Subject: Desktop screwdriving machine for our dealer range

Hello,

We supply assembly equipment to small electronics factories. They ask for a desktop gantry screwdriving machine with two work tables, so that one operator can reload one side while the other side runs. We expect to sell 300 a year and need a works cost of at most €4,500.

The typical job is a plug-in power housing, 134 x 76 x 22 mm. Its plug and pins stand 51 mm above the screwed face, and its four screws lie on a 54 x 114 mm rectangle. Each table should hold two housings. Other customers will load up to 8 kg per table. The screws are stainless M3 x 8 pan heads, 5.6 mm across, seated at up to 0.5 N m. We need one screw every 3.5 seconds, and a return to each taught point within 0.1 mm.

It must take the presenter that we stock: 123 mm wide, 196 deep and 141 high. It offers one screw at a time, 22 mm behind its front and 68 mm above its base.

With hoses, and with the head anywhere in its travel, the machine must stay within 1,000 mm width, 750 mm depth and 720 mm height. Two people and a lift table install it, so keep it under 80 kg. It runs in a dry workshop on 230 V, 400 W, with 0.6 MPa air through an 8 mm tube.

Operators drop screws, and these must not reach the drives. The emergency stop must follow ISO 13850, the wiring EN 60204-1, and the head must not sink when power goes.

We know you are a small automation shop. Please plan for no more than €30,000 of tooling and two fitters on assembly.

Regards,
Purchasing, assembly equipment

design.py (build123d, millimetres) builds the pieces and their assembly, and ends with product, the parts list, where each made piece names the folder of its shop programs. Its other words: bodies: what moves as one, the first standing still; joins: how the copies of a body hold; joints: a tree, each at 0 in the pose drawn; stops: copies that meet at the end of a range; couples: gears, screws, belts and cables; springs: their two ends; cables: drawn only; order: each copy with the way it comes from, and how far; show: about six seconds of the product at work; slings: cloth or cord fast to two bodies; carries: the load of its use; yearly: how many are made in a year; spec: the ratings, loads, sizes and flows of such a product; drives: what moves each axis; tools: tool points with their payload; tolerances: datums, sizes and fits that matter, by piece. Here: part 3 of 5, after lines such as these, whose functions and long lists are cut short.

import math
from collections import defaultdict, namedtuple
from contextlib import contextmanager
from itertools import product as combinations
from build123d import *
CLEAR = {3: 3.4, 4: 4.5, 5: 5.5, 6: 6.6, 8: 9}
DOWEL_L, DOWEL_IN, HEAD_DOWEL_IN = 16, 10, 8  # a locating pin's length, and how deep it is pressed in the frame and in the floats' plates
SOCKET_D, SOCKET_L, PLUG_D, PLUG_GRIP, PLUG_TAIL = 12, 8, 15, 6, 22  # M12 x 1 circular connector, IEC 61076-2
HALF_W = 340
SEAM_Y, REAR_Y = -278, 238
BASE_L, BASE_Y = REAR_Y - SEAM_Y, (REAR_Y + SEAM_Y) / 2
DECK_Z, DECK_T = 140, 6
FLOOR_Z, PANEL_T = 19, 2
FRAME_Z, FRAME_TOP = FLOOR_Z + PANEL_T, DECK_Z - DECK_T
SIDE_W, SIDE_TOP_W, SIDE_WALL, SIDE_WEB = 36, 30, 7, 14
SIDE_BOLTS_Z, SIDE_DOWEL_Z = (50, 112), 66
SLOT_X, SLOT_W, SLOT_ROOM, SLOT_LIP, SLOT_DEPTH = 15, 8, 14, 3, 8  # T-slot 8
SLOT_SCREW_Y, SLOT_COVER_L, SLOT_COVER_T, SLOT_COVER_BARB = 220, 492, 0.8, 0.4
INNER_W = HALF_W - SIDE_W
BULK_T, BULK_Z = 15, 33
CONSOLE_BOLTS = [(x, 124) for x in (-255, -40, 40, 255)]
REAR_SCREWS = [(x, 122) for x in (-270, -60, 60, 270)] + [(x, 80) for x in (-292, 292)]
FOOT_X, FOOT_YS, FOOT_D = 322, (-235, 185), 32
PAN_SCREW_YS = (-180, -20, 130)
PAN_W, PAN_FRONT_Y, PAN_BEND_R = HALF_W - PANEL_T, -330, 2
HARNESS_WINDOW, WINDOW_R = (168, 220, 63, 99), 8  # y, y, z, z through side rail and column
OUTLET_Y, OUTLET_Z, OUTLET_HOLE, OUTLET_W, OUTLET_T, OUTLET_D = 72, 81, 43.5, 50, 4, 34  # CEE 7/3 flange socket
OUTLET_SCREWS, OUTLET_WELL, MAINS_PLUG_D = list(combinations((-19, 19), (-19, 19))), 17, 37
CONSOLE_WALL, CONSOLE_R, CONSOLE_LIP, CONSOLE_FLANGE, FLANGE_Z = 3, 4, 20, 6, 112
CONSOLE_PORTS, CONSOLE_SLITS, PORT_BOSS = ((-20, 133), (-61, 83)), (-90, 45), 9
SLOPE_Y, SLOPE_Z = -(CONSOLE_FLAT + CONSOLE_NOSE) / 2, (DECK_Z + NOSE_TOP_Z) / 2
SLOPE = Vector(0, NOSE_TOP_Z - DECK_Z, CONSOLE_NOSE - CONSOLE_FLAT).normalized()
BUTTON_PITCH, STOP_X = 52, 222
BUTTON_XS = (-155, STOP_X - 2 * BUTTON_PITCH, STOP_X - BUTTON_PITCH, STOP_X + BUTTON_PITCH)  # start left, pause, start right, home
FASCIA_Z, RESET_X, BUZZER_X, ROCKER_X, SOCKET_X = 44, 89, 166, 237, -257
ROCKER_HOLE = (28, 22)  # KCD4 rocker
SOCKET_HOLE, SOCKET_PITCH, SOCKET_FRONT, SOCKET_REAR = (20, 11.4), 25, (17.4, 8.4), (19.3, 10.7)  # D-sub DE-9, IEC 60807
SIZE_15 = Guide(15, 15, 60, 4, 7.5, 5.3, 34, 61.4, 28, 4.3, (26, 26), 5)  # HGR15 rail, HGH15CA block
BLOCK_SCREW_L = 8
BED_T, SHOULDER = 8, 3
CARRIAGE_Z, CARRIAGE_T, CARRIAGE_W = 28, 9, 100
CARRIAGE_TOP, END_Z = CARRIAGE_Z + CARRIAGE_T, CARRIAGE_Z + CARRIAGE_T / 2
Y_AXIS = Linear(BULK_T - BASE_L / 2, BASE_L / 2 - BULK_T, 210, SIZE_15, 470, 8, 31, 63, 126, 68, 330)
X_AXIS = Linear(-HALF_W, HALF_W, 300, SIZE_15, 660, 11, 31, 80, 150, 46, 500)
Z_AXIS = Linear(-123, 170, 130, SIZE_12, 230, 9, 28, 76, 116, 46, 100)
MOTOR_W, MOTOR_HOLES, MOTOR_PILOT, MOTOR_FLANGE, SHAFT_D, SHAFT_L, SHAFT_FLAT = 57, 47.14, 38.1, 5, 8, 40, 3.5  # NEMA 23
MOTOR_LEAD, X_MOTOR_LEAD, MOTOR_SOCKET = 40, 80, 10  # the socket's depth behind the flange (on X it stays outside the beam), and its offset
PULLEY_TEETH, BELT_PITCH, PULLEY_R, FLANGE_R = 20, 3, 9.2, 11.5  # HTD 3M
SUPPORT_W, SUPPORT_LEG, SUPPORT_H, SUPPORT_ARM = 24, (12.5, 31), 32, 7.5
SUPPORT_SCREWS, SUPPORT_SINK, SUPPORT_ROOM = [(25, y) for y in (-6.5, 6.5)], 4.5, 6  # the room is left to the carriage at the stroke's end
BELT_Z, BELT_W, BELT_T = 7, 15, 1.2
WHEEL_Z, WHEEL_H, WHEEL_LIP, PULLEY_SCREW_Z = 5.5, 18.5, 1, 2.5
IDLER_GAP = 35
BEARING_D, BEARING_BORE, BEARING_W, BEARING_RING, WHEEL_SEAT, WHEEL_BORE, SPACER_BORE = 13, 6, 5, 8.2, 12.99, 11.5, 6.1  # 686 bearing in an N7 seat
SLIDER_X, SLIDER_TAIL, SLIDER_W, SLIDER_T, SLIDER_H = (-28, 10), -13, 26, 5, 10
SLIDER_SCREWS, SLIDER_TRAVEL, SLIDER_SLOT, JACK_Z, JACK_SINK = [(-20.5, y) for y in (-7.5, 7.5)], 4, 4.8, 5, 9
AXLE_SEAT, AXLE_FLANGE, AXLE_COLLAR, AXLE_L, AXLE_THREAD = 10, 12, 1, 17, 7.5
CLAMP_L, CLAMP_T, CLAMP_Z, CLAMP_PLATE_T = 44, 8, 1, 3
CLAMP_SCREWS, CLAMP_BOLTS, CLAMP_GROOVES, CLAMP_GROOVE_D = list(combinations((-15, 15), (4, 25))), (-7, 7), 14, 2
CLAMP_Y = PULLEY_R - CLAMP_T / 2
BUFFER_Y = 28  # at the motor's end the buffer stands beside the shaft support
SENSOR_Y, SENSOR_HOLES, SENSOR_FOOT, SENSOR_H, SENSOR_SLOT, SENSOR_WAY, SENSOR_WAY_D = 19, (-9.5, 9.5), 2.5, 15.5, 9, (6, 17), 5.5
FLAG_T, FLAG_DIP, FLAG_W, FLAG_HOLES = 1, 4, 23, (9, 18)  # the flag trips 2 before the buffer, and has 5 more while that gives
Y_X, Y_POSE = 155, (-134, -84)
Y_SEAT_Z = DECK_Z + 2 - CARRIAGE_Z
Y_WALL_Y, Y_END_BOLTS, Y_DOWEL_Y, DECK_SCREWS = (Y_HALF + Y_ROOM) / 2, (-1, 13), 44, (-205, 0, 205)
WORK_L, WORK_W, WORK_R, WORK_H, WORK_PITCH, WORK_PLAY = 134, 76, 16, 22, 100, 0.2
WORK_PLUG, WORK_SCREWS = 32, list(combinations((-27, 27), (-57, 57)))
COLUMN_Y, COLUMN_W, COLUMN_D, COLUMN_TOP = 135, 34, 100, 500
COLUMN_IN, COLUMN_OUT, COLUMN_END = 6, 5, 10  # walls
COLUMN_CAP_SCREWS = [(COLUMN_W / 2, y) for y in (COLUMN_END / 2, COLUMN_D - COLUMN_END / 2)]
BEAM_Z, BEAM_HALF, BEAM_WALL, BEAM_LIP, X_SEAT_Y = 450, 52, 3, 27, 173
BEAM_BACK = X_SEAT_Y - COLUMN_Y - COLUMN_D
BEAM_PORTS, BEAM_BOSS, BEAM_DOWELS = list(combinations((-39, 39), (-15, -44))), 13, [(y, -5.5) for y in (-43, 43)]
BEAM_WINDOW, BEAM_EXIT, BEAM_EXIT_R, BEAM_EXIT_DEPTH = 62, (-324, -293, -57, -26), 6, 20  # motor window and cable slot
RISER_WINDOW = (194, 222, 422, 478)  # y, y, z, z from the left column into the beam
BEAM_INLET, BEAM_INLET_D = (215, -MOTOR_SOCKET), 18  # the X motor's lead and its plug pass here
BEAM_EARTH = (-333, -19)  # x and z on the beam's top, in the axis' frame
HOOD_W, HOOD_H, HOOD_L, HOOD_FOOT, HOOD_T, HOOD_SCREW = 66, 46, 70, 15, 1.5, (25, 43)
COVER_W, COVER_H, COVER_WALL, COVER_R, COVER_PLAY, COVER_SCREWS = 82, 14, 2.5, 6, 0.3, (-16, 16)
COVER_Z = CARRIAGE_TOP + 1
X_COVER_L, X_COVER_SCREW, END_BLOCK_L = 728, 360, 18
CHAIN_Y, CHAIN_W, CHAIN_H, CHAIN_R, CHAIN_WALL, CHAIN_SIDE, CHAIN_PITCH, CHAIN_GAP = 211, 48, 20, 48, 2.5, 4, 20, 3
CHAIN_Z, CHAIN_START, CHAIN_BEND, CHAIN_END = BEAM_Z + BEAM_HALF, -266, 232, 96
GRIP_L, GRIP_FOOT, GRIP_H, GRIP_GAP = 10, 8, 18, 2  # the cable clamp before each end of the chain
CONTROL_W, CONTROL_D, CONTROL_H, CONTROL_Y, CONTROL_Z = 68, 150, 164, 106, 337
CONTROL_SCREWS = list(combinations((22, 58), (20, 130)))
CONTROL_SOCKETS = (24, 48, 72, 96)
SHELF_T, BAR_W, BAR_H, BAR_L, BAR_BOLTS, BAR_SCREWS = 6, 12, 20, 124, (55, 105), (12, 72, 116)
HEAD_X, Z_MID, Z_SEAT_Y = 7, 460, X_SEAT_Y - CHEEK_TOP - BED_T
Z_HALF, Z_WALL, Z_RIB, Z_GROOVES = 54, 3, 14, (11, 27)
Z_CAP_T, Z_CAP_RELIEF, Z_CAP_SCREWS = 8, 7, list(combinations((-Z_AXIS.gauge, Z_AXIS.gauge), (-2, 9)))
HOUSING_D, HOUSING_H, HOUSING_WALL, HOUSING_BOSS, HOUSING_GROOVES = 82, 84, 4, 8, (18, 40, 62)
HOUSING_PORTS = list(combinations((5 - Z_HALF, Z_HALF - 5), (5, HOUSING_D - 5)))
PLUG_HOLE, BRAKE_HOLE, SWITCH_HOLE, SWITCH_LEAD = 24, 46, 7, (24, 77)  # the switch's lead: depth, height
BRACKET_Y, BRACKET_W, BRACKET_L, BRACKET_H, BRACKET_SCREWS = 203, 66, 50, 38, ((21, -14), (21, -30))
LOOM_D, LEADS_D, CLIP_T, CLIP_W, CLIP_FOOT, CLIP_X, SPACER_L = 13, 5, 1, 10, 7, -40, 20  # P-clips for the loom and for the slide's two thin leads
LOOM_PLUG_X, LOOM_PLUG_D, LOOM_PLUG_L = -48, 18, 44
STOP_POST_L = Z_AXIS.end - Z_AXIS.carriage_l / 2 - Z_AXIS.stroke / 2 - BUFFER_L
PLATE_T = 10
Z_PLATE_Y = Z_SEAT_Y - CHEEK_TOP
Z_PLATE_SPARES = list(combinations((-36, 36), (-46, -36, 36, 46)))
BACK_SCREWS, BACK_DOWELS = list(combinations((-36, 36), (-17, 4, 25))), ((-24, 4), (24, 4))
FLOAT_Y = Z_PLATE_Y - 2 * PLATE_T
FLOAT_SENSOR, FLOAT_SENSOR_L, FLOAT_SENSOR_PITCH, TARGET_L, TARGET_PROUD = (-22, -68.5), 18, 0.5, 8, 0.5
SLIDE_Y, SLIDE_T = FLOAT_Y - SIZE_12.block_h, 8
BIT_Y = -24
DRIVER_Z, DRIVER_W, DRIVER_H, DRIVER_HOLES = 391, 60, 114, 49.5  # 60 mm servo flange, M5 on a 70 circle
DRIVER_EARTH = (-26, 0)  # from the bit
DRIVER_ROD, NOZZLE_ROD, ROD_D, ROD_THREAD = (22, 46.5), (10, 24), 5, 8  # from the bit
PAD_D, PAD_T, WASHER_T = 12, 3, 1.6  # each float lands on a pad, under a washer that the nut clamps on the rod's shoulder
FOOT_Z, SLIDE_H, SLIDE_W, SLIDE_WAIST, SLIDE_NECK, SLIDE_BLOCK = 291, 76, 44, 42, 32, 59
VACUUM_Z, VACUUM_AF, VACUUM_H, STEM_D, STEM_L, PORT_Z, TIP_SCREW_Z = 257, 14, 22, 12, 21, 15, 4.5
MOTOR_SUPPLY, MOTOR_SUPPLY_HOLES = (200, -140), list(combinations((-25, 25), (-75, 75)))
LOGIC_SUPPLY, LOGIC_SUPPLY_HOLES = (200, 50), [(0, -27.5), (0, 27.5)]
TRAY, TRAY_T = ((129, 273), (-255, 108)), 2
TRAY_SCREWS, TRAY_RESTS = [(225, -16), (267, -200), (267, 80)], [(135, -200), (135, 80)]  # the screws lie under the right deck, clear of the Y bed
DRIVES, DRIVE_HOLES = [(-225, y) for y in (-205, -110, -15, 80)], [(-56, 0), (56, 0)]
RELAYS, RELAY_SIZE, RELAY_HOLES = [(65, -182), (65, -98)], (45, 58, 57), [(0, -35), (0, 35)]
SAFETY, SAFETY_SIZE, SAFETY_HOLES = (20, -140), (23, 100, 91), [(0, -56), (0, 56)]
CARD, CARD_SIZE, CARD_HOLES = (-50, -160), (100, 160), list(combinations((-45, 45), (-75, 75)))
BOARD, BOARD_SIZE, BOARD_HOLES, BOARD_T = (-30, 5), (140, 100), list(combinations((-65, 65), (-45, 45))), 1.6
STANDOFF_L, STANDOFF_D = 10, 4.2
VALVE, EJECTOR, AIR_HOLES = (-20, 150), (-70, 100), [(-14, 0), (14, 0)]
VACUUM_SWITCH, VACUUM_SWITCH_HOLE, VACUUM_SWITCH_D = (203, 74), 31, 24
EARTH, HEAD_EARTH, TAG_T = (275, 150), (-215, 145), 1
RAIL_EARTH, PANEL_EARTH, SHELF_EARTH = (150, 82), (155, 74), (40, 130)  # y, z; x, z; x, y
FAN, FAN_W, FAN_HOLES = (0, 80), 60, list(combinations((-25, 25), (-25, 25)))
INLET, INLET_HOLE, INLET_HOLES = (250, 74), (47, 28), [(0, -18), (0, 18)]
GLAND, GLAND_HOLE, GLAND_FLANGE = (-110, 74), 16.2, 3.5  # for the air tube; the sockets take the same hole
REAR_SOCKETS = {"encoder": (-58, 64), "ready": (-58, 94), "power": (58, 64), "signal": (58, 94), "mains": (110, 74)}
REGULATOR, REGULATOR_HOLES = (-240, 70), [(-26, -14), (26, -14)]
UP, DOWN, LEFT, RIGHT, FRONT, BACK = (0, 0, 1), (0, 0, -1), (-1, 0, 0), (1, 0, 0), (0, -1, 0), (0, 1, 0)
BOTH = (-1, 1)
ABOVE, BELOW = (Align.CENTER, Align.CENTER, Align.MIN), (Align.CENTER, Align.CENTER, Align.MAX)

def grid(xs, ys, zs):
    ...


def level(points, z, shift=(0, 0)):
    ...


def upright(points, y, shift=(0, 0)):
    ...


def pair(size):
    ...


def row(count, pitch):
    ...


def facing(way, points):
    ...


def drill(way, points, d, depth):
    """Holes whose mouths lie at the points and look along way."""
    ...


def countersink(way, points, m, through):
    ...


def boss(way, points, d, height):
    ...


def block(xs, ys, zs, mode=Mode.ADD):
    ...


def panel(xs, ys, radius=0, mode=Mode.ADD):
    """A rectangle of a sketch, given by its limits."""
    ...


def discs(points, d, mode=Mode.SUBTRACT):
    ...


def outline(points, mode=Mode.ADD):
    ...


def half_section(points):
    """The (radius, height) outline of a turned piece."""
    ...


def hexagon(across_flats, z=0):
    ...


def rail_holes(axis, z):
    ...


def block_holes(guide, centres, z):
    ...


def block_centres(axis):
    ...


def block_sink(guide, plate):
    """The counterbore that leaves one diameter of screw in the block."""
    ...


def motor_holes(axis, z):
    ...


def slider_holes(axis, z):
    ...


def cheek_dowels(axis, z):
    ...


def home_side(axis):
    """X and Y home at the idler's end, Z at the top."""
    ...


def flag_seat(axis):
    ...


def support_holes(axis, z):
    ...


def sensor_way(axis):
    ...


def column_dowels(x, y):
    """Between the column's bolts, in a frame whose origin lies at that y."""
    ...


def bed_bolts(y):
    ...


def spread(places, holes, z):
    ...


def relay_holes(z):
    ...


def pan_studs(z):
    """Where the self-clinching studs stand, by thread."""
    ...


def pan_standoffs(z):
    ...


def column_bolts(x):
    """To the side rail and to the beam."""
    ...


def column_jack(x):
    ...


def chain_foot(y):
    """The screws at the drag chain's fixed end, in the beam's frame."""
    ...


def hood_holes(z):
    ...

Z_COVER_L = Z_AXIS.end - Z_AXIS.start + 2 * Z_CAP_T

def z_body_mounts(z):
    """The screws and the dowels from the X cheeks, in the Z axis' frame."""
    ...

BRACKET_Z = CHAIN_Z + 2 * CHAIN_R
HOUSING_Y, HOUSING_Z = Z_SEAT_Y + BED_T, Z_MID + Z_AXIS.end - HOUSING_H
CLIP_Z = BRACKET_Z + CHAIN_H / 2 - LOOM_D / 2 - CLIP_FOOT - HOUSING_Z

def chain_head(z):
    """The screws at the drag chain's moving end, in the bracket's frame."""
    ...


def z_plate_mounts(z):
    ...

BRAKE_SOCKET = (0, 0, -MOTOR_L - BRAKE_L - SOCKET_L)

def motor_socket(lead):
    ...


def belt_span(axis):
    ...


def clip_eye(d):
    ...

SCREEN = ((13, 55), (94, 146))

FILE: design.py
def make_controller_case():
    with BuildPart() as case:
        with BuildSketch():
            panel((2, CONTROL_W + 2), (0, CONTROL_D), 2)
        extrude(amount=CONTROL_H)
        block((10, 62), (0, 0.6), (12, 156), Mode.SUBTRACT)
        block(SCREEN[0], (0, 2), SCREEN[1], Mode.SUBTRACT)
        for x, z in combinations((24, 47), (23, 46)):
            block((x - 7, x + 7), (-0.6, 0.6), (z - 7, z + 7))
        drill(FRONT, [(CONTROL_W / 2 + 1, 0, 70)], 11, 3)
        boss(BACK, grid(CONTROL_W / 2, CONTROL_D, CONTROL_SOCKETS), 14, 8)
        drill(DOWN, level(CONTROL_SCREWS, 0), 4, 8)
    return case.part


def make_controller_screen():
    with BuildPart() as screen:
        block(SCREEN[0], (0.6, 2), SCREEN[1])
    return screen.part


def make_controller_knob():
    with BuildPart() as knob:
        Cylinder(5.5, 7, align=ABOVE)
        chamfer(knob.edges().sort_by(Axis.Z)[-1], 1)
    return knob.part


PLUG_TOP = WORK_H + 32


def make_work_housing():
    with BuildPart() as housing:
        with BuildSketch():
            RectangleRounded(WORK_W, WORK_L, WORK_R)
        extrude(amount=WORK_H)
        fillet(housing.edges().group_by(Axis.Z)[-1], 3)
        boss(UP, [(0, WORK_PLUG, WORK_H)], 52, 12)
        boss(UP, [(0, WORK_PLUG, WORK_H)], MAINS_PLUG_D, PLUG_TOP - WORK_H)  # CEE 7/4 plug
        for side in BOTH:
            block(pair(2), (WORK_PLUG + side * 16.5, WORK_PLUG + side * 20), (WORK_H + 14, PLUG_TOP), Mode.SUBTRACT)
        drill(UP, level(WORK_SCREWS, WORK_H), 5.9, 2)
        drill(UP, level(WORK_SCREWS, WORK_H), 2.5, 12)
    return housing.part


def make_work_pin():
    with BuildPart() as pin:
        Cylinder(2.4, 19, align=ABOVE)
        fillet(pin.edges().sort_by(Axis.Z)[-1], 2)
    return pin.part


# ================================================================ Bought: panel parts. The panel's outer face is z = 0
def make_push_button():
    with BuildPart() as button:
        revolve(half_section([(0, 1.6), (6.5, 1.6), (6.5, 0.8), (7.7, 0.8), (7.7, 2), (9.5, 2), (11, 0.6), (11, 0), (9.5, 0), (9.5, -18), (8, -18), (8, -28), (0, -28)]), Axis.Z)
    return button.part


def make_stop_base():
    with BuildPart() as base:
        revolve(half_section([(0, 9), (8, 9), (14.5, 4), (14.5, 0), (11, 0), (11, -16), (10, -16), (10, -36), (0, -36)]), Axis.Z)
    return base.part


def make_stop_cap():
    with BuildPart() as cap:
        revolve(half_section([(0, 9), (7, 9), (7, 13), (15, 13), (15, 23), (0, 23)]), Axis.Z)
        fillet(cap.edges().sort_by(Axis.Z)[-1], 6)
    return cap.part


def make_buzzer_base():
    with BuildPart() as base:
        revolve(half_section([(0, 6), (11, 6), (11.5, 0), (9.5, 0), (9.5, -26), (0, -26)]), Axis.Z)
    return base.part


def make_buzzer_lens():
    with BuildPart() as lens:
        with Locations((0, 0, 6)):
            Cylinder(8.5, 9, align=ABOVE)
        fillet(lens.edges().sort_by(Axis.Z)[-1], 2)
        drill(UP, [(0, 0, 15)], 3, 2)
    return lens.part


def make_rocker_frame():
    w, h = ROCKER_HOLE[0] / 2 - 0.1, ROCKER_HOLE[1] / 2 - 0.1
    with BuildPart() as frame:
        block(pair(16), pair(12.5), (0, 2.5))
        block(pair(w), pair(h), (-26, 0))
        block(pair(w + 0.6), pair(4), (-PANEL_T - 3, -PANEL_T))
        block(pair(11.5), pair(8.5), (0, 2.5), Mode.SUBTRACT)
    return frame.part


def make_rocker():
    with BuildPart() as rocker:
        with BuildSketch(Plane.XZ):
            outline([(-11.5, 0), (11.5, 0), (11.5, 7), (0, 4), (-11.5, 3.5)])
        extrude(amount=8.5, both=True)
    return rocker.part


def d_shape(size, grow=0):
    with BuildSketch() as shape:
        Trapezoid(size[0] + 2 * grow, size[1] + 2 * grow, 80, rotation=180)
        fillet(shape.vertices(), 2.2 + grow)
    return shape.sketch


def make_socket_shell():
    with BuildPart() as shell:
        with BuildSketch():
            RectangleRounded(31, 12.5, 1.5)
        extrude(amount=1)
        extrude(d_shape(SOCKET_FRONT), 6.5)
        extrude(d_shape(SOCKET_REAR), -12)
        extrude(Pos(0, 0, 1) * d_shape(SOCKET_FRONT, -0.6), 6, mode=Mode.SUBTRACT)
        drill(UP, grid(pair(SOCKET_PITCH / 2), 0, 1), 3.2, 1)
    return shell.part


def make_socket_insert():
    with BuildPart() as insert:
        extrude(Pos(0, 0, 1) * d_shape(SOCKET_FRONT, -0.6), 5.8)
        drill(UP, grid(row(5, 2.77), 1.42, 6.8) + grid(row(4, 2.77), -1.42, 6.8), 1.1, 4)
    return insert.part


def make_jack_post():
    with BuildPart() as post:
        extrude(hexagon(4.75), 5)
        Cylinder(1.5, 7, align=BELOW)
        drill(UP, [(0, 0, 5)], 2.3, 4)
    return post.part


def make_outlet():
    with BuildPart() as outlet:
        with BuildSketch():
            RectangleRounded(OUTLET_W, OUTLET_W, 4)
        extrude(amount=OUTLET_T)
        boss(DOWN, [(0, 0, 0)], OUTLET_HOLE - 0.5, OUTLET_D)
        drill(UP, [(0, 0, OUTLET_T)], MAINS_PLUG_D + 1, OUTLET_WELL)
        drill(UP, grid(pair(9.5), 0, OUTLET_T - OUTLET_WELL), 4, 19)
        countersink(UP, level(OUTLET_SCREWS, OUTLET_T), 4, OUTLET_T)
    return outlet.part


ADAPTER = ((-23, 23), (-20, 61), (OUTLET_T, 52))


def make_adapter():
    with BuildPart() as adapter:
        block(*ADAPTER)
        fillet(adapter.edges().filter_by(lambda e: e.center().Z > OUTLET_T + 1), 12)
        boss(DOWN, [(0, 0, OUTLET_T)], MAINS_PLUG_D, OUTLET_WELL)
        boss(DOWN, grid(pair(9.5), 0, OUTLET_T - OUTLET_WELL), 4, 18)
    return adapter.part


def make_inlet():
    w, h = INLET_HOLE
    with BuildPart() as inlet:
        with BuildSketch():
            RectangleRounded(w + 5, 44, 4)
        extrude(amount=3)
        with BuildSketch():
            RectangleRounded(w - 0.4, h - 0.4, 2)
        extrude(amount=-48)
        block((-21, 3), pair(8), (-13, 3), Mode.SUBTRACT)  # IEC 60320 C14
        boss(UP, [(-16, -2, -13), (-9, 2, -13), (-2, -2, -13)], 3, 12)
        block((8, 20), pair(11), (3, 4))  # fuse drawer
        drill(UP, level(INLET_HOLES, 3), CLEAR[3], 3)
    return inlet.part


def make_gland():
    with BuildPart() as gland:
        revolve(half_section([(4.2, -8), (8, -8), (8, 0), (7.6, 0), (7.6, 5.5), (10.6, 5.5), (10.6, 19), (7.6, 25), (4.2, 25)]), Axis.Z)
        extrude(hexagon(19), GLAND_FLANGE)
        drill(UP, [(0, 0, 25)], 8.4, 33)
    return gland.part


def make_panel_socket():
    with BuildPart() as socket:
        extrude(hexagon(19), GLAND_FLANGE)
        boss(UP, [(0, 0, GLAND_FLANGE)], SOCKET_D, SOCKET_L)
        boss(DOWN, [(0, 0, 0)], 16, SOCKET_L)
    return socket.part


def make_fan():
    with BuildPart() as fan:
        with BuildSketch():
            RectangleRounded(FAN_W, FAN_W, 4)
            Circle(FAN_W / 2 - 1.5, mode=Mode.SUBTRACT)
            Circle(13)
            with PolarLocations(20, 4, 45):
                Rectangle(20, 3)
            discs(FAN_HOLES, 4.3)
        extrude(amount=15)
    return fan.part


def make_regulator():
    with BuildPart() as regulator:
        block(pair(32), (-21, -7), (0, 2))
        block(pair(20), pair(16), (0, 44))
        boss(FRONT, [(0, -16, 24)], 32, 44)
        boss(BACK, [(0, 16, 24)], 26, 28)
        boss(UP, [(0, 0, 44)], 36, 16)
        boss(RIGHT, [(20, 0, 24)], 14, 6)
        boss(RIGHT, [(26, 0, 24)], 10, 18)  # coupling plug for the shop's air, 7.2 bore
        drill(RIGHT, [(44, 0, 24)], 7.2, 24)
        drill(LEFT, [(-20, 0, 24)], 8.1, 12)  # push-in outlet for 8 mm tube
        drill(UP, level(REGULATOR_HOLES, 2), CLEAR[4], 2)
    return regulator.part


# ================================================================ Bought: electrics and air on the floor pan
TERMINAL_PITCH = 9.5


def supply(width, length, ways, holes, m):
    with BuildPart() as case:
        block(pair(width / 2), pair(length / 2), (0, 30))
        block(pair(width / 2), (length / 2 - 18, length / 2), (10, 30), Mode.SUBTRACT)
        block(pair(ways * TERMINAL_PITCH / 2), (length / 2 - 15, length / 2 - 1), (10, 22))
        drill(UP, grid(row(ways, TERMINAL_PITCH), length / 2 - 8, 22), 7, 1)
        drill(DOWN, level(holes, 0), m, 6)
    return case.part


MOTOR_SUPPLY_SIZE, LOGIC_SUPPLY_SIZE = (115, 215, 9), (97, 99, 5)


def make_motor_supply():
    return supply(*MOTOR_SUPPLY_SIZE, MOTOR_SUPPLY_HOLES, 4)


def make_logic_supply():
    return supply(*LOGIC_SUPPLY_SIZE, LOGIC_SUPPLY_HOLES, 3)


DRIVE_PLUGS = {"motor": (-28, 30, 34), "power": (4, 30, 34), "signal": (32, 30, 34)}


def make_stepper_drive():
    with BuildPart() as drive:
        block(pair(60), pair(38), (0, 4))
        block(pair(50), (-38, 22), (0, 34))
        for x, y, z in DRIVE_PLUGS.values():
            block((x - 12, x + 12), (y - 6, y + 6), (4, z))
        drill(UP, level(DRIVE_HOLES, 4), CLEAR[4], 4)
    return drive.part


def make_relay(size, holes):
    with BuildPart() as relay:
        block(pair(8), pair(holes[1][1] + 5), (0, 2))
        Box(*size, align=ABOVE)
        drill(UP, level(holes, 2), CLEAR[3], 2)
    return relay.part


CARD_PLUG_X, CARD_PLUG_PITCH, CARD_PLUG_Z = 42, 18, 14


def make_motion_card():
    with BuildPart() as card:
        block(pair(CARD_SIZE[0] / 2), pair(CARD_SIZE[1] / 2), (0, BOARD_T))
        for x, y in combinations(pair(CARD_PLUG_X), row(7, CARD_PLUG_PITCH)):
            block((x - 4, x + 4), (y - 7, y + 7), (BOARD_T, CARD_PLUG_Z))
        block(pair(12), pair(12), (BOARD_T, 3.5))
        drill(UP, level(CARD_HOLES, BOARD_T), 3.2, BOARD_T)
    return card.part


def air_unit(length, height, ports):
    with BuildPart() as unit:
        block(pair(18), pair(6), (0, 3))
        block(pair(8), pair(length / 2), (0, height))
        boss(UP, grid(0, row(ports, (length - 16) / (ports - 1)), height), 11, 5)
        drill(UP, level(AIR_HOLES, 3), CLEAR[3], 3)
    return unit.part


AIR_UNITS = {"valve": (64, 26, 2), "ejector": (56, 20, 3)}  # the ejector's ports: air, vacuum switch, nozzle


def make_valve():
    return air_unit(*AIR_UNITS["valve"])


def make_ejector():
    return air_unit(*AIR_UNITS["ejector"])


def make_vacuum_switch():
    half = VACUUM_SWITCH_HOLE / 2 - 0.1
    with BuildPart() as switch:
        block(pair(18), pair(18), (0, 6))
        block(pair(13), (-2, 13), (5.4, 6), Mode.SUBTRACT)  # display
        boss(UP, grid(row(3, 10), -10, 6), 6, 1)
        block(pair(half), pair(half), (-VACUUM_SWITCH_D, 0))
        block(pair(half + 0.6), pair(4), (-PANEL_T - 3, -PANEL_T))
    return switch.part


def make_earth_tag():
    with BuildPart() as tag:
        with BuildSketch():
            with Locations((0, -5)):
                SlotOverall(20, 9, rotation=90)
            Circle(2.15, mode=Mode.SUBTRACT)
        extrude(amount=TAG_T)
    return tag.part


# ================================================================ Where each copy goes, on which body, and in which order
PLACES, BODIES, JOINS, ORDER, FASTENERS = defaultdict(list), defaultdict(list, base=[]), [], [], {}
STEPS = [ORDER]
SCREW_KINDS = {"Cap screw": "ISO4762", "Button screw": "ISO7380", "Sunk screw": "ISO10642", "Set screw": "ISO4026"}


def way_of(place, way=UP):
    """A direction of a placed piece, in the product's frame."""
    return [round(v, 4) + 0 for v in (place * Pos(*way)).position - place.position]


def point_of(place, point=(0, 0, 0)):
    return [round(v, 3) for v in (place * Pos(*point)).position]


def copies(piece, body, places):
    names = []
    for place in places if isinstance(places, list) else [places]:
        PLACES[piece].append(place)
        names.append(f"{piece}-{len(PLACES[piece])}")
    BODIES[body] += names
    return names


def step(names, way, travel):
    STEPS[-1].append({"put": names, "from": list(way), "travel": travel})
    return names

def fit(piece, body, places, way=None, travel=40):
    """Puts copies in one step; they come along their own z unless a way is given."""
    names = copies(piece, body, places)
    return step(names, way or way_of(PLACES[piece][-1]), travel)


def screws(kind, m, length, body, frame, way, points, sunk=0):
    name = f"{kind} M{m}x{length}"
    FASTENERS[name] = {"bought": f"{SCREW_KINDS[kind]} M{m}x{length}", **({"finish": "stainless steel"} if kind in ("Button screw", "Sunk screw") else {})}
    return fit(name, body, [frame * place for place in facing(way, points)], travel=length + sunk + 2)


def lock_nuts(m, body, frame, way, points):
    return fit(f"Lock nut M{m}", body, [frame * place for place in facing(way, points)], travel=15)


def dowels(piece, host, body, frame, way, points, depth=DOWEL_IN):
    """Presses pins that deep into the seats whose mouths lie at the points."""
    join("press", host, *fit(piece, body, [frame * place * Pos(0, 0, -depth) for place in facing(way, points)], travel=depth + 5))


def join(how, first, *others):
    JOINS.extend([other, first, how] for other in others)


@contextmanager
def group(name, way, travel):
    STEPS.append([])
    yield
    steps = STEPS.pop()
    STEPS[-1].append({"group": name, "steps": steps})
    step([f"@{name}"], way, travel)


def frame_at(origin, x_dir, z_dir):
    return Location(Plane(origin, x_dir=x_dir, z_dir=z_dir))


def front_frame(x, y, z):
    return frame_at((x, y, z), RIGHT, FRONT)


WORLD = Location()
Y_FRAMES = [frame_at((x, BASE_Y, Y_SEAT_Z), BACK, UP) for x in pair(Y_X)]
X_FRAME = front_frame(0, X_SEAT_Y, BEAM_Z)
Z_FRAME = frame_at((HEAD_X, Z_SEAT_Y, Z_MID), UP, FRONT)
Run = namedtuple("Run", "axis frame pose on moves letter")
RUNS = {"y1": Run(Y_AXIS, Y_FRAMES[0], Y_POSE[0], "base", "left table", "Y"), "y2": Run(Y_AXIS, Y_FRAMES[1], Y_POSE[1], "base", "right table", "Y"),
        "x": Run(X_AXIS, X_FRAME, HEAD_X, "base", "head", "X"), "z": Run(Z_AXIS, Z_FRAME, 0, "head", "z slide", "Z")}
PARTS = defaultdict(dict)  # the copies of each axis that joints and drives name


def motor_place(key):
    run = RUNS[key]
    return run.frame * Pos(run.axis.motor, 0, -BED_T) * Rot(0, 0, -90 if key == "z" else 180)


def motor_plug(key):
    return motor_place(key) * facing(RIGHT, [motor_socket(X_MOTOR_LEAD if key == "x" else MOTOR_LEAD)])[0]


def fit_guides(key, bed_name):
    axis, frame, pose, on, moves, letter = RUNS[key]
    guide = axis.guide
    bed = CARRIAGE_Z - guide.block_h
    join("snap", bed_name, *fit("Bed grommet", on, frame * Pos(*sensor_way(axis), 0)))
    fit(f"{letter} rail", on, [frame * Pos(0, y, bed) for y in pair(axis.gauge)])
    screws("Cap screw", guide.screw, 16 if guide is SIZE_15 else 10, on, frame, UP, rail_holes(axis, bed + guide.height - guide.depth))
    for x in pair(axis.block_pitch / 2)[::-1]:
        fit(f"Guide block {guide.width}", moves, [frame * Pos(pose + x, y, bed) for y in pair(axis.gauge)], way_of(frame, LEFT), pose + x - axis.start + guide.block_l)


def fit_drive(key, carriage_name):
    axis, frame, pose, on, moves, letter = RUNS[key]
    parts, motor, idler, slide = PARTS[key], motor_place(key), frame * Pos(axis.start + IDLER_GAP, 0, 0), frame * Pos(pose, 0, 0)
    up, down, turning, idling = way_of(frame), way_of(frame, DOWN), f"{key} pulley", f"{key} idler"
    with group(f"{key} motor", down, 100 if key == "x" else 45):
        kind = {"x": "X motor", "z": "Z motor"}.get(key, "Stepper")
        parts["motor"] = step(copies(kind, on, motor) + copies(f"{kind} shaft", turning, motor), up, 40)
        parts["pulley"], = fit("Pulley", turning, motor * Pos(0, 0, BED_T))
        screws("Set screw", 4, 5, turning, motor, RIGHT, [(SHAFT_FLAT + 5, 0, BED_T + PULLEY_SCREW_Z)])
        screws("Set screw", 4, 5, turning, motor, BACK, [(0, SHAFT_D / 2 + 5, BED_T + PULLEY_SCREW_Z)])
    screws("Cap screw", 4, 12, on, frame, DOWN, motor_holes(axis, -BED_T - MOTOR_FLANGE))
    with group(f"{key} tensioner", up, 40):
        slider, = fit("Idler slider", on, idler)
        axle, = fit("Idler axle", on, idler * Pos(0, 0, SLIDER_T))
        join("press", slider, axle)
        with group(f"{key} idler wheel", up, 30):
            parts["idler"], = fit("Idler wheel", idling, idler * Pos(0, 0, WHEEL_Z))
            low = SLIDER_T + AXLE_COLLAR
            for z in (low + AXLE_L - BEARING_W, low):
                rings = step(copies("Bearing inner ring", on, idler * Pos(0, 0, z)) + copies("Bearing outer ring", idling, idler * Pos(0, 0, z)), down, 25)
                join("press", parts["idler"], rings[1])
                if z > low:
                    fit("Idler spacer", on, idler * Pos(0, 0, low + BEARING_W), down)
        screws("Button screw", 4, 6, on, idler, UP, [(0, 0, low + AXLE_L)])
    with group(f"{key} belt loop", up, 40):  # the clamp is closed over the belt's two ends on the bench, and the loop goes over the wheels with the slider still loose
        jaw = slide * frame_at((0, PULLEY_R - CLAMP_T, 0), LEFT, BACK)
        parts["clamp"], = fit("Belt clamp", moves, jaw)
        parts["belt"], = fit(f"{letter} belt", on, frame * Pos(axis.motor - belt_span(axis) / 2, 0, BELT_Z))
        fit("Clamp plate", moves, jaw * Pos(0, 0, CLAMP_T + BELT_T))
        screws("Cap screw", 3, 12, moves, jaw, DOWN, level(CLAMP_SCREWS, 0))
    screws("Cap screw", 4, 16, on, frame, UP, slider_holes(axis, SLIDER_H))
    with group(f"{key} shaft support", up, 35):
        support, = fit("Shaft support", on, frame * Pos(axis.motor, 0, SUPPORT_H) * Rot(180, 0, 0))
        bearing = frame * Pos(axis.motor, 0, SUPPORT_H - SUPPORT_ARM)
        join("press", support, step(copies("Support inner ring", turning, bearing) + copies("Support outer ring", on, bearing), down, 35)[1])
    screws("Cap screw", 4, 35, on, frame, UP, support_holes(axis, SUPPORT_H - SUPPORT_SINK), sunk=SUPPORT_SINK)
    with group(f"{key} carriage", up, 60):
        parts["carriage"], = fit(carriage_name, moves, slide)
        side = home_side(axis)
        vane = slide * frame_at((flag_seat(axis), -side * SENSOR_Y, END_Z), UP, (side, 0, 0))
        fit("Z flag" if key == "z" else "Home flag", moves, vane)
        screws("Button screw", 3, 6, moves, vane, UP, grid(0, FLAG_HOLES, FLAG_T))
    screws("Cap screw", axis.guide.screw, BLOCK_SCREW_L, moves, slide, UP, block_holes(axis.guide, block_centres(axis), CARRIAGE_TOP - block_sink(axis.guide, CARRIAGE_T)))
    screws("Cap screw", 4, 12, moves, slide, UP, grid(CLAMP_BOLTS, CLAMP_Y, CARRIAGE_TOP - 4))


def end_wall(key, side, shift=0):
    """A frame on the wall at one end of an axis, level with the carriage; its z looks along the stroke."""
    run = RUNS[key]
    return run.frame * frame_at(((run.axis.end if side > 0 else run.axis.start) - side * shift, 0, END_Z), UP, (-side, 0, 0))


def fit_end(key, side):
    run = RUNS[key]
    post, beside = STOP_POST_L if key == "z" and side > 0 else 0, Pos(0, BUFFER_Y * (side > 0), 0)
    if post:
        fit("Stop post", run.on, end_wall(key, side) * beside)
    PARTS[key][side], = fit("Buffer", run.on, end_wall(key, side, post) * beside, travel=10)
    if side == home_side(run.axis):
        mount = end_wall(key, side) * Pos(0, -SENSOR_Y, 0)
        fit("Home switch", run.on, mount)
        screws("Cap screw", 3, 8, run.on, mount, UP, grid(0, SENSOR_HOLES, SENSOR_FOOT))


def fit_jack(key, wall):
    run = RUNS[key]
    screws("Cap screw", 4, 20, run.on, run.frame, LEFT, [(run.axis.start - wall, 0, JACK_Z)], sunk=4)


def fit_cheeks(key):
    axis, frame, pose, _, moves, _ = RUNS[key]
    slide = frame * Pos(pose, 0, 0)
    join("press", PARTS[key]["carriage"], *fit("Cheek dowel", moves, [slide * Pos(p) for p in cheek_dowels(axis, CARRIAGE_Z + 0.5)]))
    fit("Cheek", moves, [slide * Pos(0, y, CARRIAGE_TOP) for y in pair(axis.cheek_y)])
    return slide


def fit_earth(place, length, body="base"):
    """A ring terminal on a face that is masked in the coating."""
    fit("Earth tag", body, place, travel=10)
    screws("Button screw", 4, length, body, place, UP, [(0, 0, TAG_T)])


def fit_clip(piece, body, place):
    fit(piece, body, place, travel=20)
    screws("Button screw", 4, 8, body, place, UP, [(0, 0, 2 * CLIP_T)])


def fit_panel_part(pieces, place, nut, wall):
    step([name for piece in pieces for name in copies(piece, "base", place)], way_of(place), 45)
    fit(nut, "base", place * Pos(0, 0, -wall) * Rot(180, 0, 0), travel=30)


def fit_edge_strip(piece, host, window, x):
    join("snap", host, *fit(piece, "base", frame_at((x, sum(window[:2]) / 2, sum(window[2:]) / 2), BACK, RIGHT)))


# Service: a Y cover slides out once its end plates are off, and bares belt, idler and deck screws. The decks then slide out backwards over the
# rear panel, and bare boards, relays, drives and supplies. The floor pan comes off for a Y motor. For the X belt the Z module comes off its two dowels
# in one piece, and for the bit the nozzle's foot comes off its own. Motors, controller, presenter and the driver's loom unplug.
# ---------------------------------------------------------------- Frame and Y modules
FRONT_WALL, REAR_WALL = Pos(0, SEAM_Y + BULK_T, 0), Pos(0, REAR_Y - BULK_T, 0) * Rot(0, 0, 180)
fit("Rear bulkhead", "base", REAR_WALL)
for way in (LEFT, RIGHT):
    dowels("Frame dowel", "Rear bulkhead-1", "base", REAR_WALL, way, [(way[0] * INNER_W, -BULK_T / 2, SIDE_DOWEL_Z)])
for key in ("y1", "y2"):
    fit_end(key, 1)
    with group(f"{key} module", FRONT, 60):
        y_bed, = fit("Y bed", "base", RUNS[key].frame)
        fit_guides(key, y_bed)
        fit_drive(key, "Y saddle")
        fit("Lead plug", "base", motor_plug(key), travel=15)
        for way in (LEFT, RIGHT):
            dowels("Dowel", y_bed, "base", RUNS[key].frame, way, grid(way[0] * Y_AXIS.end, pair(Y_DOWEL_Y), -BED_T / 2))
screws("Cap screw", 6, 20, "base", REAR_WALL, FRONT, bed_bolts(7 - BULK_T))
with group("front wall", FRONT, 60):
    fit("Front bulkhead", "base", FRONT_WALL)
    fit_end("y1", -1)
    fit_end("y2", -1)
screws("Cap screw", 6, 20, "base", FRONT_WALL, FRONT, bed_bolts(7 - BULK_T))
fit_jack("y1", BULK_T - JACK_SINK)
fit_jack("y2", BULK_T - JACK_SINK)
RAIL_TAGS = {side: frame_at((side * INNER_W, *RAIL_EARTH), (0, -side, 0), (-side, 0, 0)) for side in BOTH}
OUTLET_TAG = RAIL_TAGS[1] * Pos(0, 0, TAG_T) * Rot(0, 0, 90)  # it lies on the right rail's own tag, under the same screw
for side, name in zip(BOTH, ("Left rail", "Right rail")):
    out, place = (side, 0, 0), Pos(side * HALF_W, BASE_Y, 0)
    fit(name, "base", place, out)
    if side > 0:
        fit("Earth tag", "base", RAIL_TAGS[side], travel=10)
    fit_earth(OUTLET_TAG if side > 0 else RAIL_TAGS[side], 8)
    screws("Cap screw", 6, 40, "base", place, out, grid(-7 * side, pair((BASE_L - BULK_T) / 2), SIDE_BOLTS_Z))
    dowels("Frame dowel", f"{name}-1", "base", place, out, column_dowels(0, BASE_Y))
    join("snap", f"{name}-1", *fit("Slot cover", "base", Pos(side * (HALF_W - SLOT_X), SEAM_Y, DECK_Z), travel=15))
    screws("Button screw", 5, 16, "base", WORLD, UP, [(side * (HALF_W - SLOT_X), SLOT_SCREW_Y, DECK_Z)])  # shuts the T-slot

# ---------------------------------------------------------------- Console
SEAM = Pos(0, SEAM_Y, 0)
BUTTONS = [SEAM * frame_at((x, SLOPE_Y, SLOPE_Z), RIGHT, SLOPE) for x in (*BUTTON_XS, STOP_X)]
with group("console", FRONT, 60):
    fit("Console", "base", SEAM)
    for place in BUTTONS[:-1]:
        fit_panel_part(["Push button"], place, "Panel nut M19", CONSOLE_WALL)
    fit_panel_part(["Stop button", "Stop cap"], BUTTONS[-1], "Panel nut M22", CONSOLE_WALL)
screws("Cap screw", 5, 20, "base", FRONT_WALL, BACK, upright(CONSOLE_BOLTS, 0))

# ---------------------------------------------------------------- Floor pan with the electrics
PAN = Pos(0, 0, FLOOR_Z)
FASCIA = {name: front_frame(x, PAN_FRONT_Y, FASCIA_Z) for name, x in (("reset", RESET_X), ("buzzer", BUZZER_X), ("rocker", ROCKER_X), ("socket", SOCKET_X))}
BOARD_Z = FLOOR_Z + STANDOFF_L
SUPPLY_Z = BOARD_Z + TRAY_T
PAN_TAGS = [Pos(*EARTH, FRAME_Z + k * TAG_T) * Rot(0, 0, angle) for k, angle in enumerate((180, 0, 90, 270))]  # inlet, supplies, frame, rear panel
HEAD_TAGS = [Pos(*HEAD_EARTH, FRAME_Z + k * TAG_T) * Rot(0, 0, angle) for k, angle in enumerate((270, 0, 180))]  # driver, left rail, beam
with group("floor", DOWN, 110):
    pan, = fit("Floor pan", "base", PAN)
    join("press", pan, *fit("Standoff", "base", [Pos(p) for p in pan_standoffs(FLOOR_Z)], DOWN))
    for m, points in pan_studs(FLOOR_Z).items():
        join("press", pan, *fit(f"Stud M{m}", "base", [Pos(p) for p in points], DOWN))
    fit_panel_part(["Push button"], FASCIA["reset"], "Panel nut M19", PANEL_T)
    fit_panel_part(["Buzzer", "Buzzer lens"], FASCIA["buzzer"], "Panel nut M19", PANEL_T)
    join("snap", pan, step(copies("Mains switch", "base", FASCIA["rocker"]) + copies("Mains rocker", "base", FASCIA["rocker"]), FRONT, 40)[0])
    step(copies("Pendant socket", "base", FASCIA["socket"]) + copies("Pendant socket insert", "base", FASCIA["socket"]), FRONT, 20)
    fit("Jack post", "base", [FASCIA["socket"] * Pos(x, 0, 1) for x in pair(SOCKET_PITCH / 2)])
    fit("Nut M3", "base", [FASCIA["socket"] * Pos(x, 0, -PANEL_T) * Rot(180, 0, 0) for x in pair(SOCKET_PITCH / 2)], travel=15)
    with group("supplies", UP, 50):
        fit("Supply tray", "base", Pos(0, 0, BOARD_Z))
        fit("Motor supply", "base", Pos(*MOTOR_SUPPLY, SUPPLY_Z))
        screws("Button screw", 4, 6, "base", WORLD, DOWN, level(MOTOR_SUPPLY_HOLES, BOARD_Z, MOTOR_SUPPLY))
        fit("Logic supply", "base", Pos(*LOGIC_SUPPLY, SUPPLY_Z))
        screws("Button screw", 3, 6, "base", WORLD, DOWN, level(LOGIC_SUPPLY_HOLES, BOARD_Z, LOGIC_SUPPLY))
    screws("Button screw", 3, 6, "base", WORLD, UP, level(TRAY_SCREWS, SUPPLY_Z))
    fit("Stepper drive", "base", [Pos(*place, FRAME_Z) for place in DRIVES])
    lock_nuts(4, "base", WORLD, UP, spread(DRIVES, DRIVE_HOLES, FRAME_Z + 4))
    for name, places in (("Safety relay", [SAFETY]), ("Power relay", RELAYS), ("Air valve", [VALVE]), ("Ejector", [EJECTOR])):
        fit(name, "base", [Pos(*place, FRAME_Z) for place in places])
    lock_nuts(3, "base", WORLD, UP, relay_holes(FRAME_Z + 2) + spread((VALVE, EJECTOR), AIR_HOLES, FRAME_Z + 3))
    for stack in (PAN_TAGS, HEAD_TAGS):
        for place in stack:
            fit("Earth tag", "base", place)
        lock_nuts(4, "base", stack[-1], UP, [(0, 0, TAG_T)])
    fit("Motion card", "base", Pos(*CARD, BOARD_Z))
    fit("IO board", "base", Pos(*BOARD, BOARD_Z))
    screws("Button screw", 3, 6, "base", WORLD, UP, level(CARD_HOLES, BOARD_Z + BOARD_T, CARD) + level(BOARD_HOLES, BOARD_Z + BOARD_T, BOARD))
screws("Button screw", 4, 10, "base", WORLD, DOWN, grid(pair(FOOT_X), PAN_SCREW_YS, FLOOR_Z))
fit("Foot", "base", [Pos(p) for p in grid(pair(FOOT_X), FOOT_YS, FLOOR_Z)], DOWN)
for side in BOTH:
    out = (side, 0, 0)
    fit("Console end", "base", frame_at((side * (HALF_W - PANEL_T / 2) - PANEL_T / 2, SEAM_Y, 0), BACK, RIGHT), out)
    screws("Button screw", 4, 10, "base", SEAM, out, [(side * HALF_W, y, z) for y, z in CONSOLE_PORTS])

# ---------------------------------------------------------------- Rear panel
REAR = front_frame(0, REAR_Y + PANEL_T, 0)


def outside_rear(place):
    return REAR * Pos(*place, 0) * Rot(0, 180, 0)


REAR_PLUGS = {name: outside_rear(place) * Pos(0, 0, GLAND_FLANGE + SOCKET_L) for name, place in REAR_SOCKETS.items()}
PANEL_TAGS = [REAR * Pos(*PANEL_EARTH, PANEL_T), outside_rear(PANEL_EARTH) * Rot(0, 0, 180)]  # inside, outside
with group("rear panel", BACK, 70):
    fit("Rear panel", "base", REAR)
    fit("Fan", "base", REAR * Pos(*FAN, PANEL_T))
    screws("Button screw", 4, 25, "base", REAR, DOWN, level(FAN_HOLES, 0, FAN))
    lock_nuts(4, "base", REAR, UP, level(FAN_HOLES, PANEL_T + 15, FAN))
    fit("Mains inlet", "base", outside_rear(INLET), travel=55)
    screws("Button screw", 3, 10, "base", REAR, DOWN, level(INLET_HOLES, -3, INLET))
    lock_nuts(3, "base", REAR, UP, level(INLET_HOLES, PANEL_T, INLET))
    fit_earth(PANEL_TAGS[1], 10)
    fit("Earth tag", "base", PANEL_TAGS[0])
    lock_nuts(4, "base", PANEL_TAGS[0], UP, [(0, 0, TAG_T)])
    fit("Gland", "base", outside_rear(GLAND))
    fit("Panel socket", "base", [outside_rear(place) for place in REAR_SOCKETS.values()])
    fit("Gland nut", "base", [REAR * Pos(*place, PANEL_T) for place in (GLAND, *REAR_SOCKETS.values())])
    join("snap", "Rear panel-1", *fit("Vacuum switch", "base", outside_rear(VACUUM_SWITCH)))
    fit("Filter regulator", "base", outside_rear(REGULATOR))
    screws("Button screw", 4, 10, "base", REAR, DOWN, level(REGULATOR_HOLES, -2, REGULATOR))
    lock_nuts(4, "base", REAR, UP, level(REGULATOR_HOLES, PANEL_T, REGULATOR))
screws("Button screw", 4, 10, "base", REAR, DOWN, level(REAR_SCREWS, 0))
fit("Lead plug", "base", list(REAR_PLUGS.values()), travel=15)

# ---------------------------------------------------------------- Bridge
COLUMNS = {side: Pos(side * HALF_W, COLUMN_Y, 0) for side in BOTH}


def on_column(side, points):
    return [(side * x, y, z) for x, y, z in points]


def fit_column(side, name):
    out = (side, 0, 0)
    with group(name.lower(), out, 40):
        fit(name, "base", COLUMNS[side])
        fit_end("x", side)
        for way, z in ((UP, COLUMN_TOP), (DOWN, FRAME_Z)):
            fit("Column cap", "base", COLUMNS[side] * Pos(min(side, 0) * COLUMN_W, 0, z + min(way[2], 0) * PANEL_T), way)
            screws("Button screw", 3, 8, "base", COLUMNS[side], way, on_column(side, level(COLUMN_CAP_SCREWS, z + way[2] * PANEL_T)))


def bolt_column(side, bolts):
    screws("Cap screw", 8, 20, "base", COLUMNS[side], (side, 0, 0), on_column(side, bolts))


# The left column goes on the rail's dowels, the beam on the column by its own, and the right column over both: the pins square X to Y.
fit_column(-1, "Left column")
bolt_column(-1, column_bolts(COLUMN_IN)[:4])
fit_edge_strip("Column edge strip", "Left column-1", HARNESS_WINDOW, SIDE_WALL - HALF_W)
fit_edge_strip("Rail edge strip", "Left rail-1", HARNESS_WINDOW, -INNER_W)
fit_edge_strip("Riser edge strip", "Left column-1", RISER_WINDOW, -HALF_W)
BEAM_TAG = X_FRAME * frame_at((BEAM_EARTH[0], BEAM_HALF, BEAM_EARTH[1]), LEFT, BACK)
with group("beam", RIGHT, 40):
    fit("Beam", "base", X_FRAME)
    join("press", "Beam-1", *fit("Slot grommet", "base", X_FRAME * facing(BACK, [(sum(BEAM_EXIT[:2]) / 2, BEAM_HALF, sum(BEAM_EXIT[2:]) / 2)])[0]))
    join("snap", "Beam-1", *fit("Motor grommet", "base", X_FRAME * facing(DOWN, level([BEAM_INLET], BEAM_BACK))[0]))
    fit_earth(BEAM_TAG, 6)
    fit_guides("x", "Beam-1")
    fit_drive("x", "X carriage")
    fit("Lead plug", "base", motor_plug("x"), travel=15)
    fit("Motor hood", "base", X_FRAME * Pos(X_AXIS.motor, 0, BEAM_BACK) * Rot(180, 0, 0), travel=60)
    screws("Button screw", 3, 6, "base", X_FRAME, DOWN, hood_holes(BEAM_BACK - HOOD_T))
    for way in (LEFT, RIGHT):
        dowels("Frame dowel", "Beam-1", "base", X_FRAME, way, [(way[0] * HALF_W, y, z) for y, z in BEAM_DOWELS])
bolt_column(-1, column_bolts(COLUMN_IN)[4:])
fit_column(1, "Right column")
bolt_column(1, column_bolts(COLUMN_IN))
fit_jack("x", COLUMN_IN)
for side, name in zip(BOTH, ("Left column-1", "Right column-1")):
    holes = column_bolts(COLUMN_W) + column_jack(COLUMN_W) * (side < 0)
    join("snap", name, *fit("Hole plug", "base", [COLUMNS[side] * p for p in facing((side, 0, 0), on_column(side, holes))], travel=12))
fit("Cover end", "base", [X_FRAME * frame_at((side * X_COVER_L / 2, 0, COVER_Z), (0, -side, 0), (-side, 0, 0)) for side in BOTH], FRONT)
fit("X cover", "base", X_FRAME * Pos(0, 0, COVER_Z))
screws("Button screw", 4, 25, "base", X_FRAME, UP, grid(pair(X_COVER_SCREW), COVER_SCREWS, COVER_Z + COVER_H))
BAR = Pos(HALF_W + COLUMN_W, CONTROL_Y, CONTROL_Z - SHELF_T - BAR_H)
CONTROL = BAR * Pos(0, 0, BAR_H + SHELF_T)
fit("Controller bar", "base", BAR, RIGHT)
screws("Cap screw", 5, 20, "base", BAR, RIGHT, grid(BAR_W, BAR_BOLTS, BAR_H / 2))
fit("Controller shelf", "base", BAR * Pos(0, 0, BAR_H), RIGHT, 80)
screws("Sunk screw", 4, 12, "base", CONTROL, UP, grid(BAR_W / 2, BAR_SCREWS, 0))
step(copies("Torque controller", "base", CONTROL) + copies("Controller screen", "base", CONTROL)
     + copies("Controller knob", "base", CONTROL * front_frame(CONTROL_W / 2 + 1, 3, 70)), RIGHT, 80)
screws("Cap screw", 4, 12, "base", CONTROL, DOWN, level(CONTROL_SCREWS, -SHELF_T))
SHELF_TAG = CONTROL * Pos(*SHELF_EARTH, -SHELF_T) * Rot(180, 0, 0)
fit_earth(SHELF_TAG, 6)

# ---------------------------------------------------------------- Z module
fit_cheeks("x")
fit("Z body", "head", Z_FRAME)
screws("Cap screw", 4, 30, "head", Z_FRAME, UP, z_body_mounts(-5)[0])
fit_guides("z", "Z body-1")
fit_drive("z", "Z carriage")
HOUSING = Pos(HEAD_X, HOUSING_Y, HOUSING_Z)
for side, name in zip(BOTH, ("Z bottom cap", "Z top cap")):
    cap = Z_FRAME * frame_at((Z_AXIS.end if side > 0 else Z_AXIS.start, 0, 0), (0, side, 0), (side, 0, 0))
    with group(name.lower(), (0, 0, side), 70 if side > 0 else 18):
        fit(name, "head", cap)
        fit_end("z", side)
    screws("Cap screw", 4, 12, "head", cap, UP, level(Z_CAP_SCREWS, Z_CAP_T - 4), sunk=4)
fit_jack("z", Z_CAP_T - 4)
BRACKET = frame_at((HEAD_X + Z_HALF, BRACKET_Y, BRACKET_Z), FRONT, UP)
CLIP_SPACER = HOUSING * frame_at((CLIP_X, HOUSING_D, CLIP_Z), LEFT, BACK)
LOOM_CLIP, BRAKE_PLUG = CLIP_SPACER * Pos(0, 0, SPACER_L), motor_place("z") * facing(DOWN, [BRAKE_SOCKET])[0]
with group("motor housing", BACK, 100):
    fit("Motor housing", "head", HOUSING)
    join("snap", "Motor housing-1", *fit("Switch grommet", "head", HOUSING * facing(RIGHT, [(Z_HALF, *SWITCH_LEAD)])[0]))
    fit("Housing floor", "head", HOUSING * Pos(0, 0, -PANEL_T), DOWN)
    screws("Button screw", 3, 10, "head", HOUSING, DOWN, level(HOUSING_PORTS, -PANEL_T))
    fit("Chain bracket", "head", BRACKET, RIGHT)
    screws("Cap screw", 4, 12, "head", BRACKET, BACK, upright(BRACKET_SCREWS, PANEL_T))
    lock_nuts(4, "head", BRACKET, FRONT, upright(BRACKET_SCREWS, -Z_WALL))
    fit("Clip spacer", "head", CLIP_SPACER, travel=10)
screws("Sunk screw", 3, 16, "head", HOUSING, UP, level(HOUSING_PORTS, HOUSING_H + Z_CAP_T))
fit("Lead plug", "head", motor_plug("z"), travel=35)
fit("Lead plug", "head", BRAKE_PLUG, travel=15)
Z_COVER = Z_FRAME * Pos((Z_AXIS.start + Z_AXIS.end) / 2, 0, COVER_Z)
fit("Z cover", "head", Z_COVER)
screws("Button screw", 4, 10, "head", Z_COVER, UP, grid(pair((Z_COVER_L - Z_CAP_T) / 2), COVER_SCREWS, COVER_H))
CHAIN = Pos(CHAIN_BEND, CHAIN_Y, CHAIN_Z + CHAIN_H / 2 + CHAIN_R)
fit("Drag chain", "base", CHAIN, BACK, 60)
for body, x, z in (("base", CHAIN_START, CHAIN_Z), ("head", CHAIN_END, BRACKET_Z)):
    fit("Cable clamp", body, Pos(x - GRIP_GAP, CHAIN_Y, z))
screws("Button screw", 3, 6, "base", X_FRAME, BACK, chain_foot(BEAM_HALF + CHAIN_WALL))
screws("Button screw", 3, 10, "head", BRACKET, UP, chain_head(CHAIN_WALL))
lock_nuts(3, "head", BRACKET, DOWN, chain_head(-PANEL_T))
fit_clip("Loom clip", "head", LOOM_CLIP)
LOOM_EYE = point_of(LOOM_CLIP, clip_eye(LOOM_D))
fit("Loom plug", "head", facing(LEFT, [(LOOM_PLUG_X, *LOOM_EYE[1:])]))  # it hangs in the loom, beside the clip

# ---------------------------------------------------------------- Z slide, driver and nozzle
Z_PLATE, BACK_PLATE = front_frame(HEAD_X, Z_PLATE_Y, Z_MID), front_frame(HEAD_X, Z_PLATE_Y - PLATE_T, Z_MID)
DRIVER, VACUUM, NOZZLE_FOOT = Pos(HEAD_X, BIT_Y, DRIVER_Z), Pos(HEAD_X, BIT_Y, VACUUM_Z), Pos(HEAD_X, BIT_Y, FOOT_Z)
UPRIGHT, NOZZLE_SLIDE = front_frame(HEAD_X, SLIDE_Y, DRIVER_Z), front_frame(HEAD_X, SLIDE_Y, FOOT_Z)
FLOAT_SWITCH, LEAD_CLIP = BACK_PLATE * Pos(*FLOAT_SENSOR, PLATE_T), Z_PLATE * Pos(*Z_PLATE_SPARES[0], PLATE_T) * Rot(0, 0, 90)
DRIVER_TAG = DRIVER * Pos(*DRIVER_EARTH, -PLATE_T) * Rot(180, 0, 0)
DRIVER_ROD_AT, NOZZLE_ROD_AT = DRIVER * Pos(*DRIVER_ROD, 0), DRIVER * Pos(*NOZZLE_ROD, -PLATE_T) * Rot(180, 0, 0)


def float_block(z):
    return frame_at((HEAD_X, FLOAT_Y, z), UP, FRONT)


def fit_rod_end(rod, length):
    """Pad, washer and nut; returns the pad."""
    pad, = fit("Float pad", "driver", rod * Pos(0, 0, length - PAD_T), travel=15)
    fit("Pad washer", "driver", rod * Pos(0, 0, length), travel=12)
    lock_nuts(4, "driver", rod, UP, [(0, 0, length + WASHER_T)])
    return pad


fit_cheeks("z")
fit("Z plate", "z slide", Z_PLATE)
screws("Cap screw", 4, 35, "z slide", Z_PLATE, UP, z_plate_mounts(PLATE_T - 4.5)[0])
dowels("Dowel", "Z plate-1", "z slide", Z_PLATE, UP, level(BACK_DOWELS, PLATE_T))
fit_clip("Lead clip", "z slide", LEAD_CLIP)
screws("Cap screw", 4, 12, "z slide", Z_PLATE, UP, level(Z_PLATE_SPARES[-1:], PLATE_T))  # the slide's locking screw, where it is kept
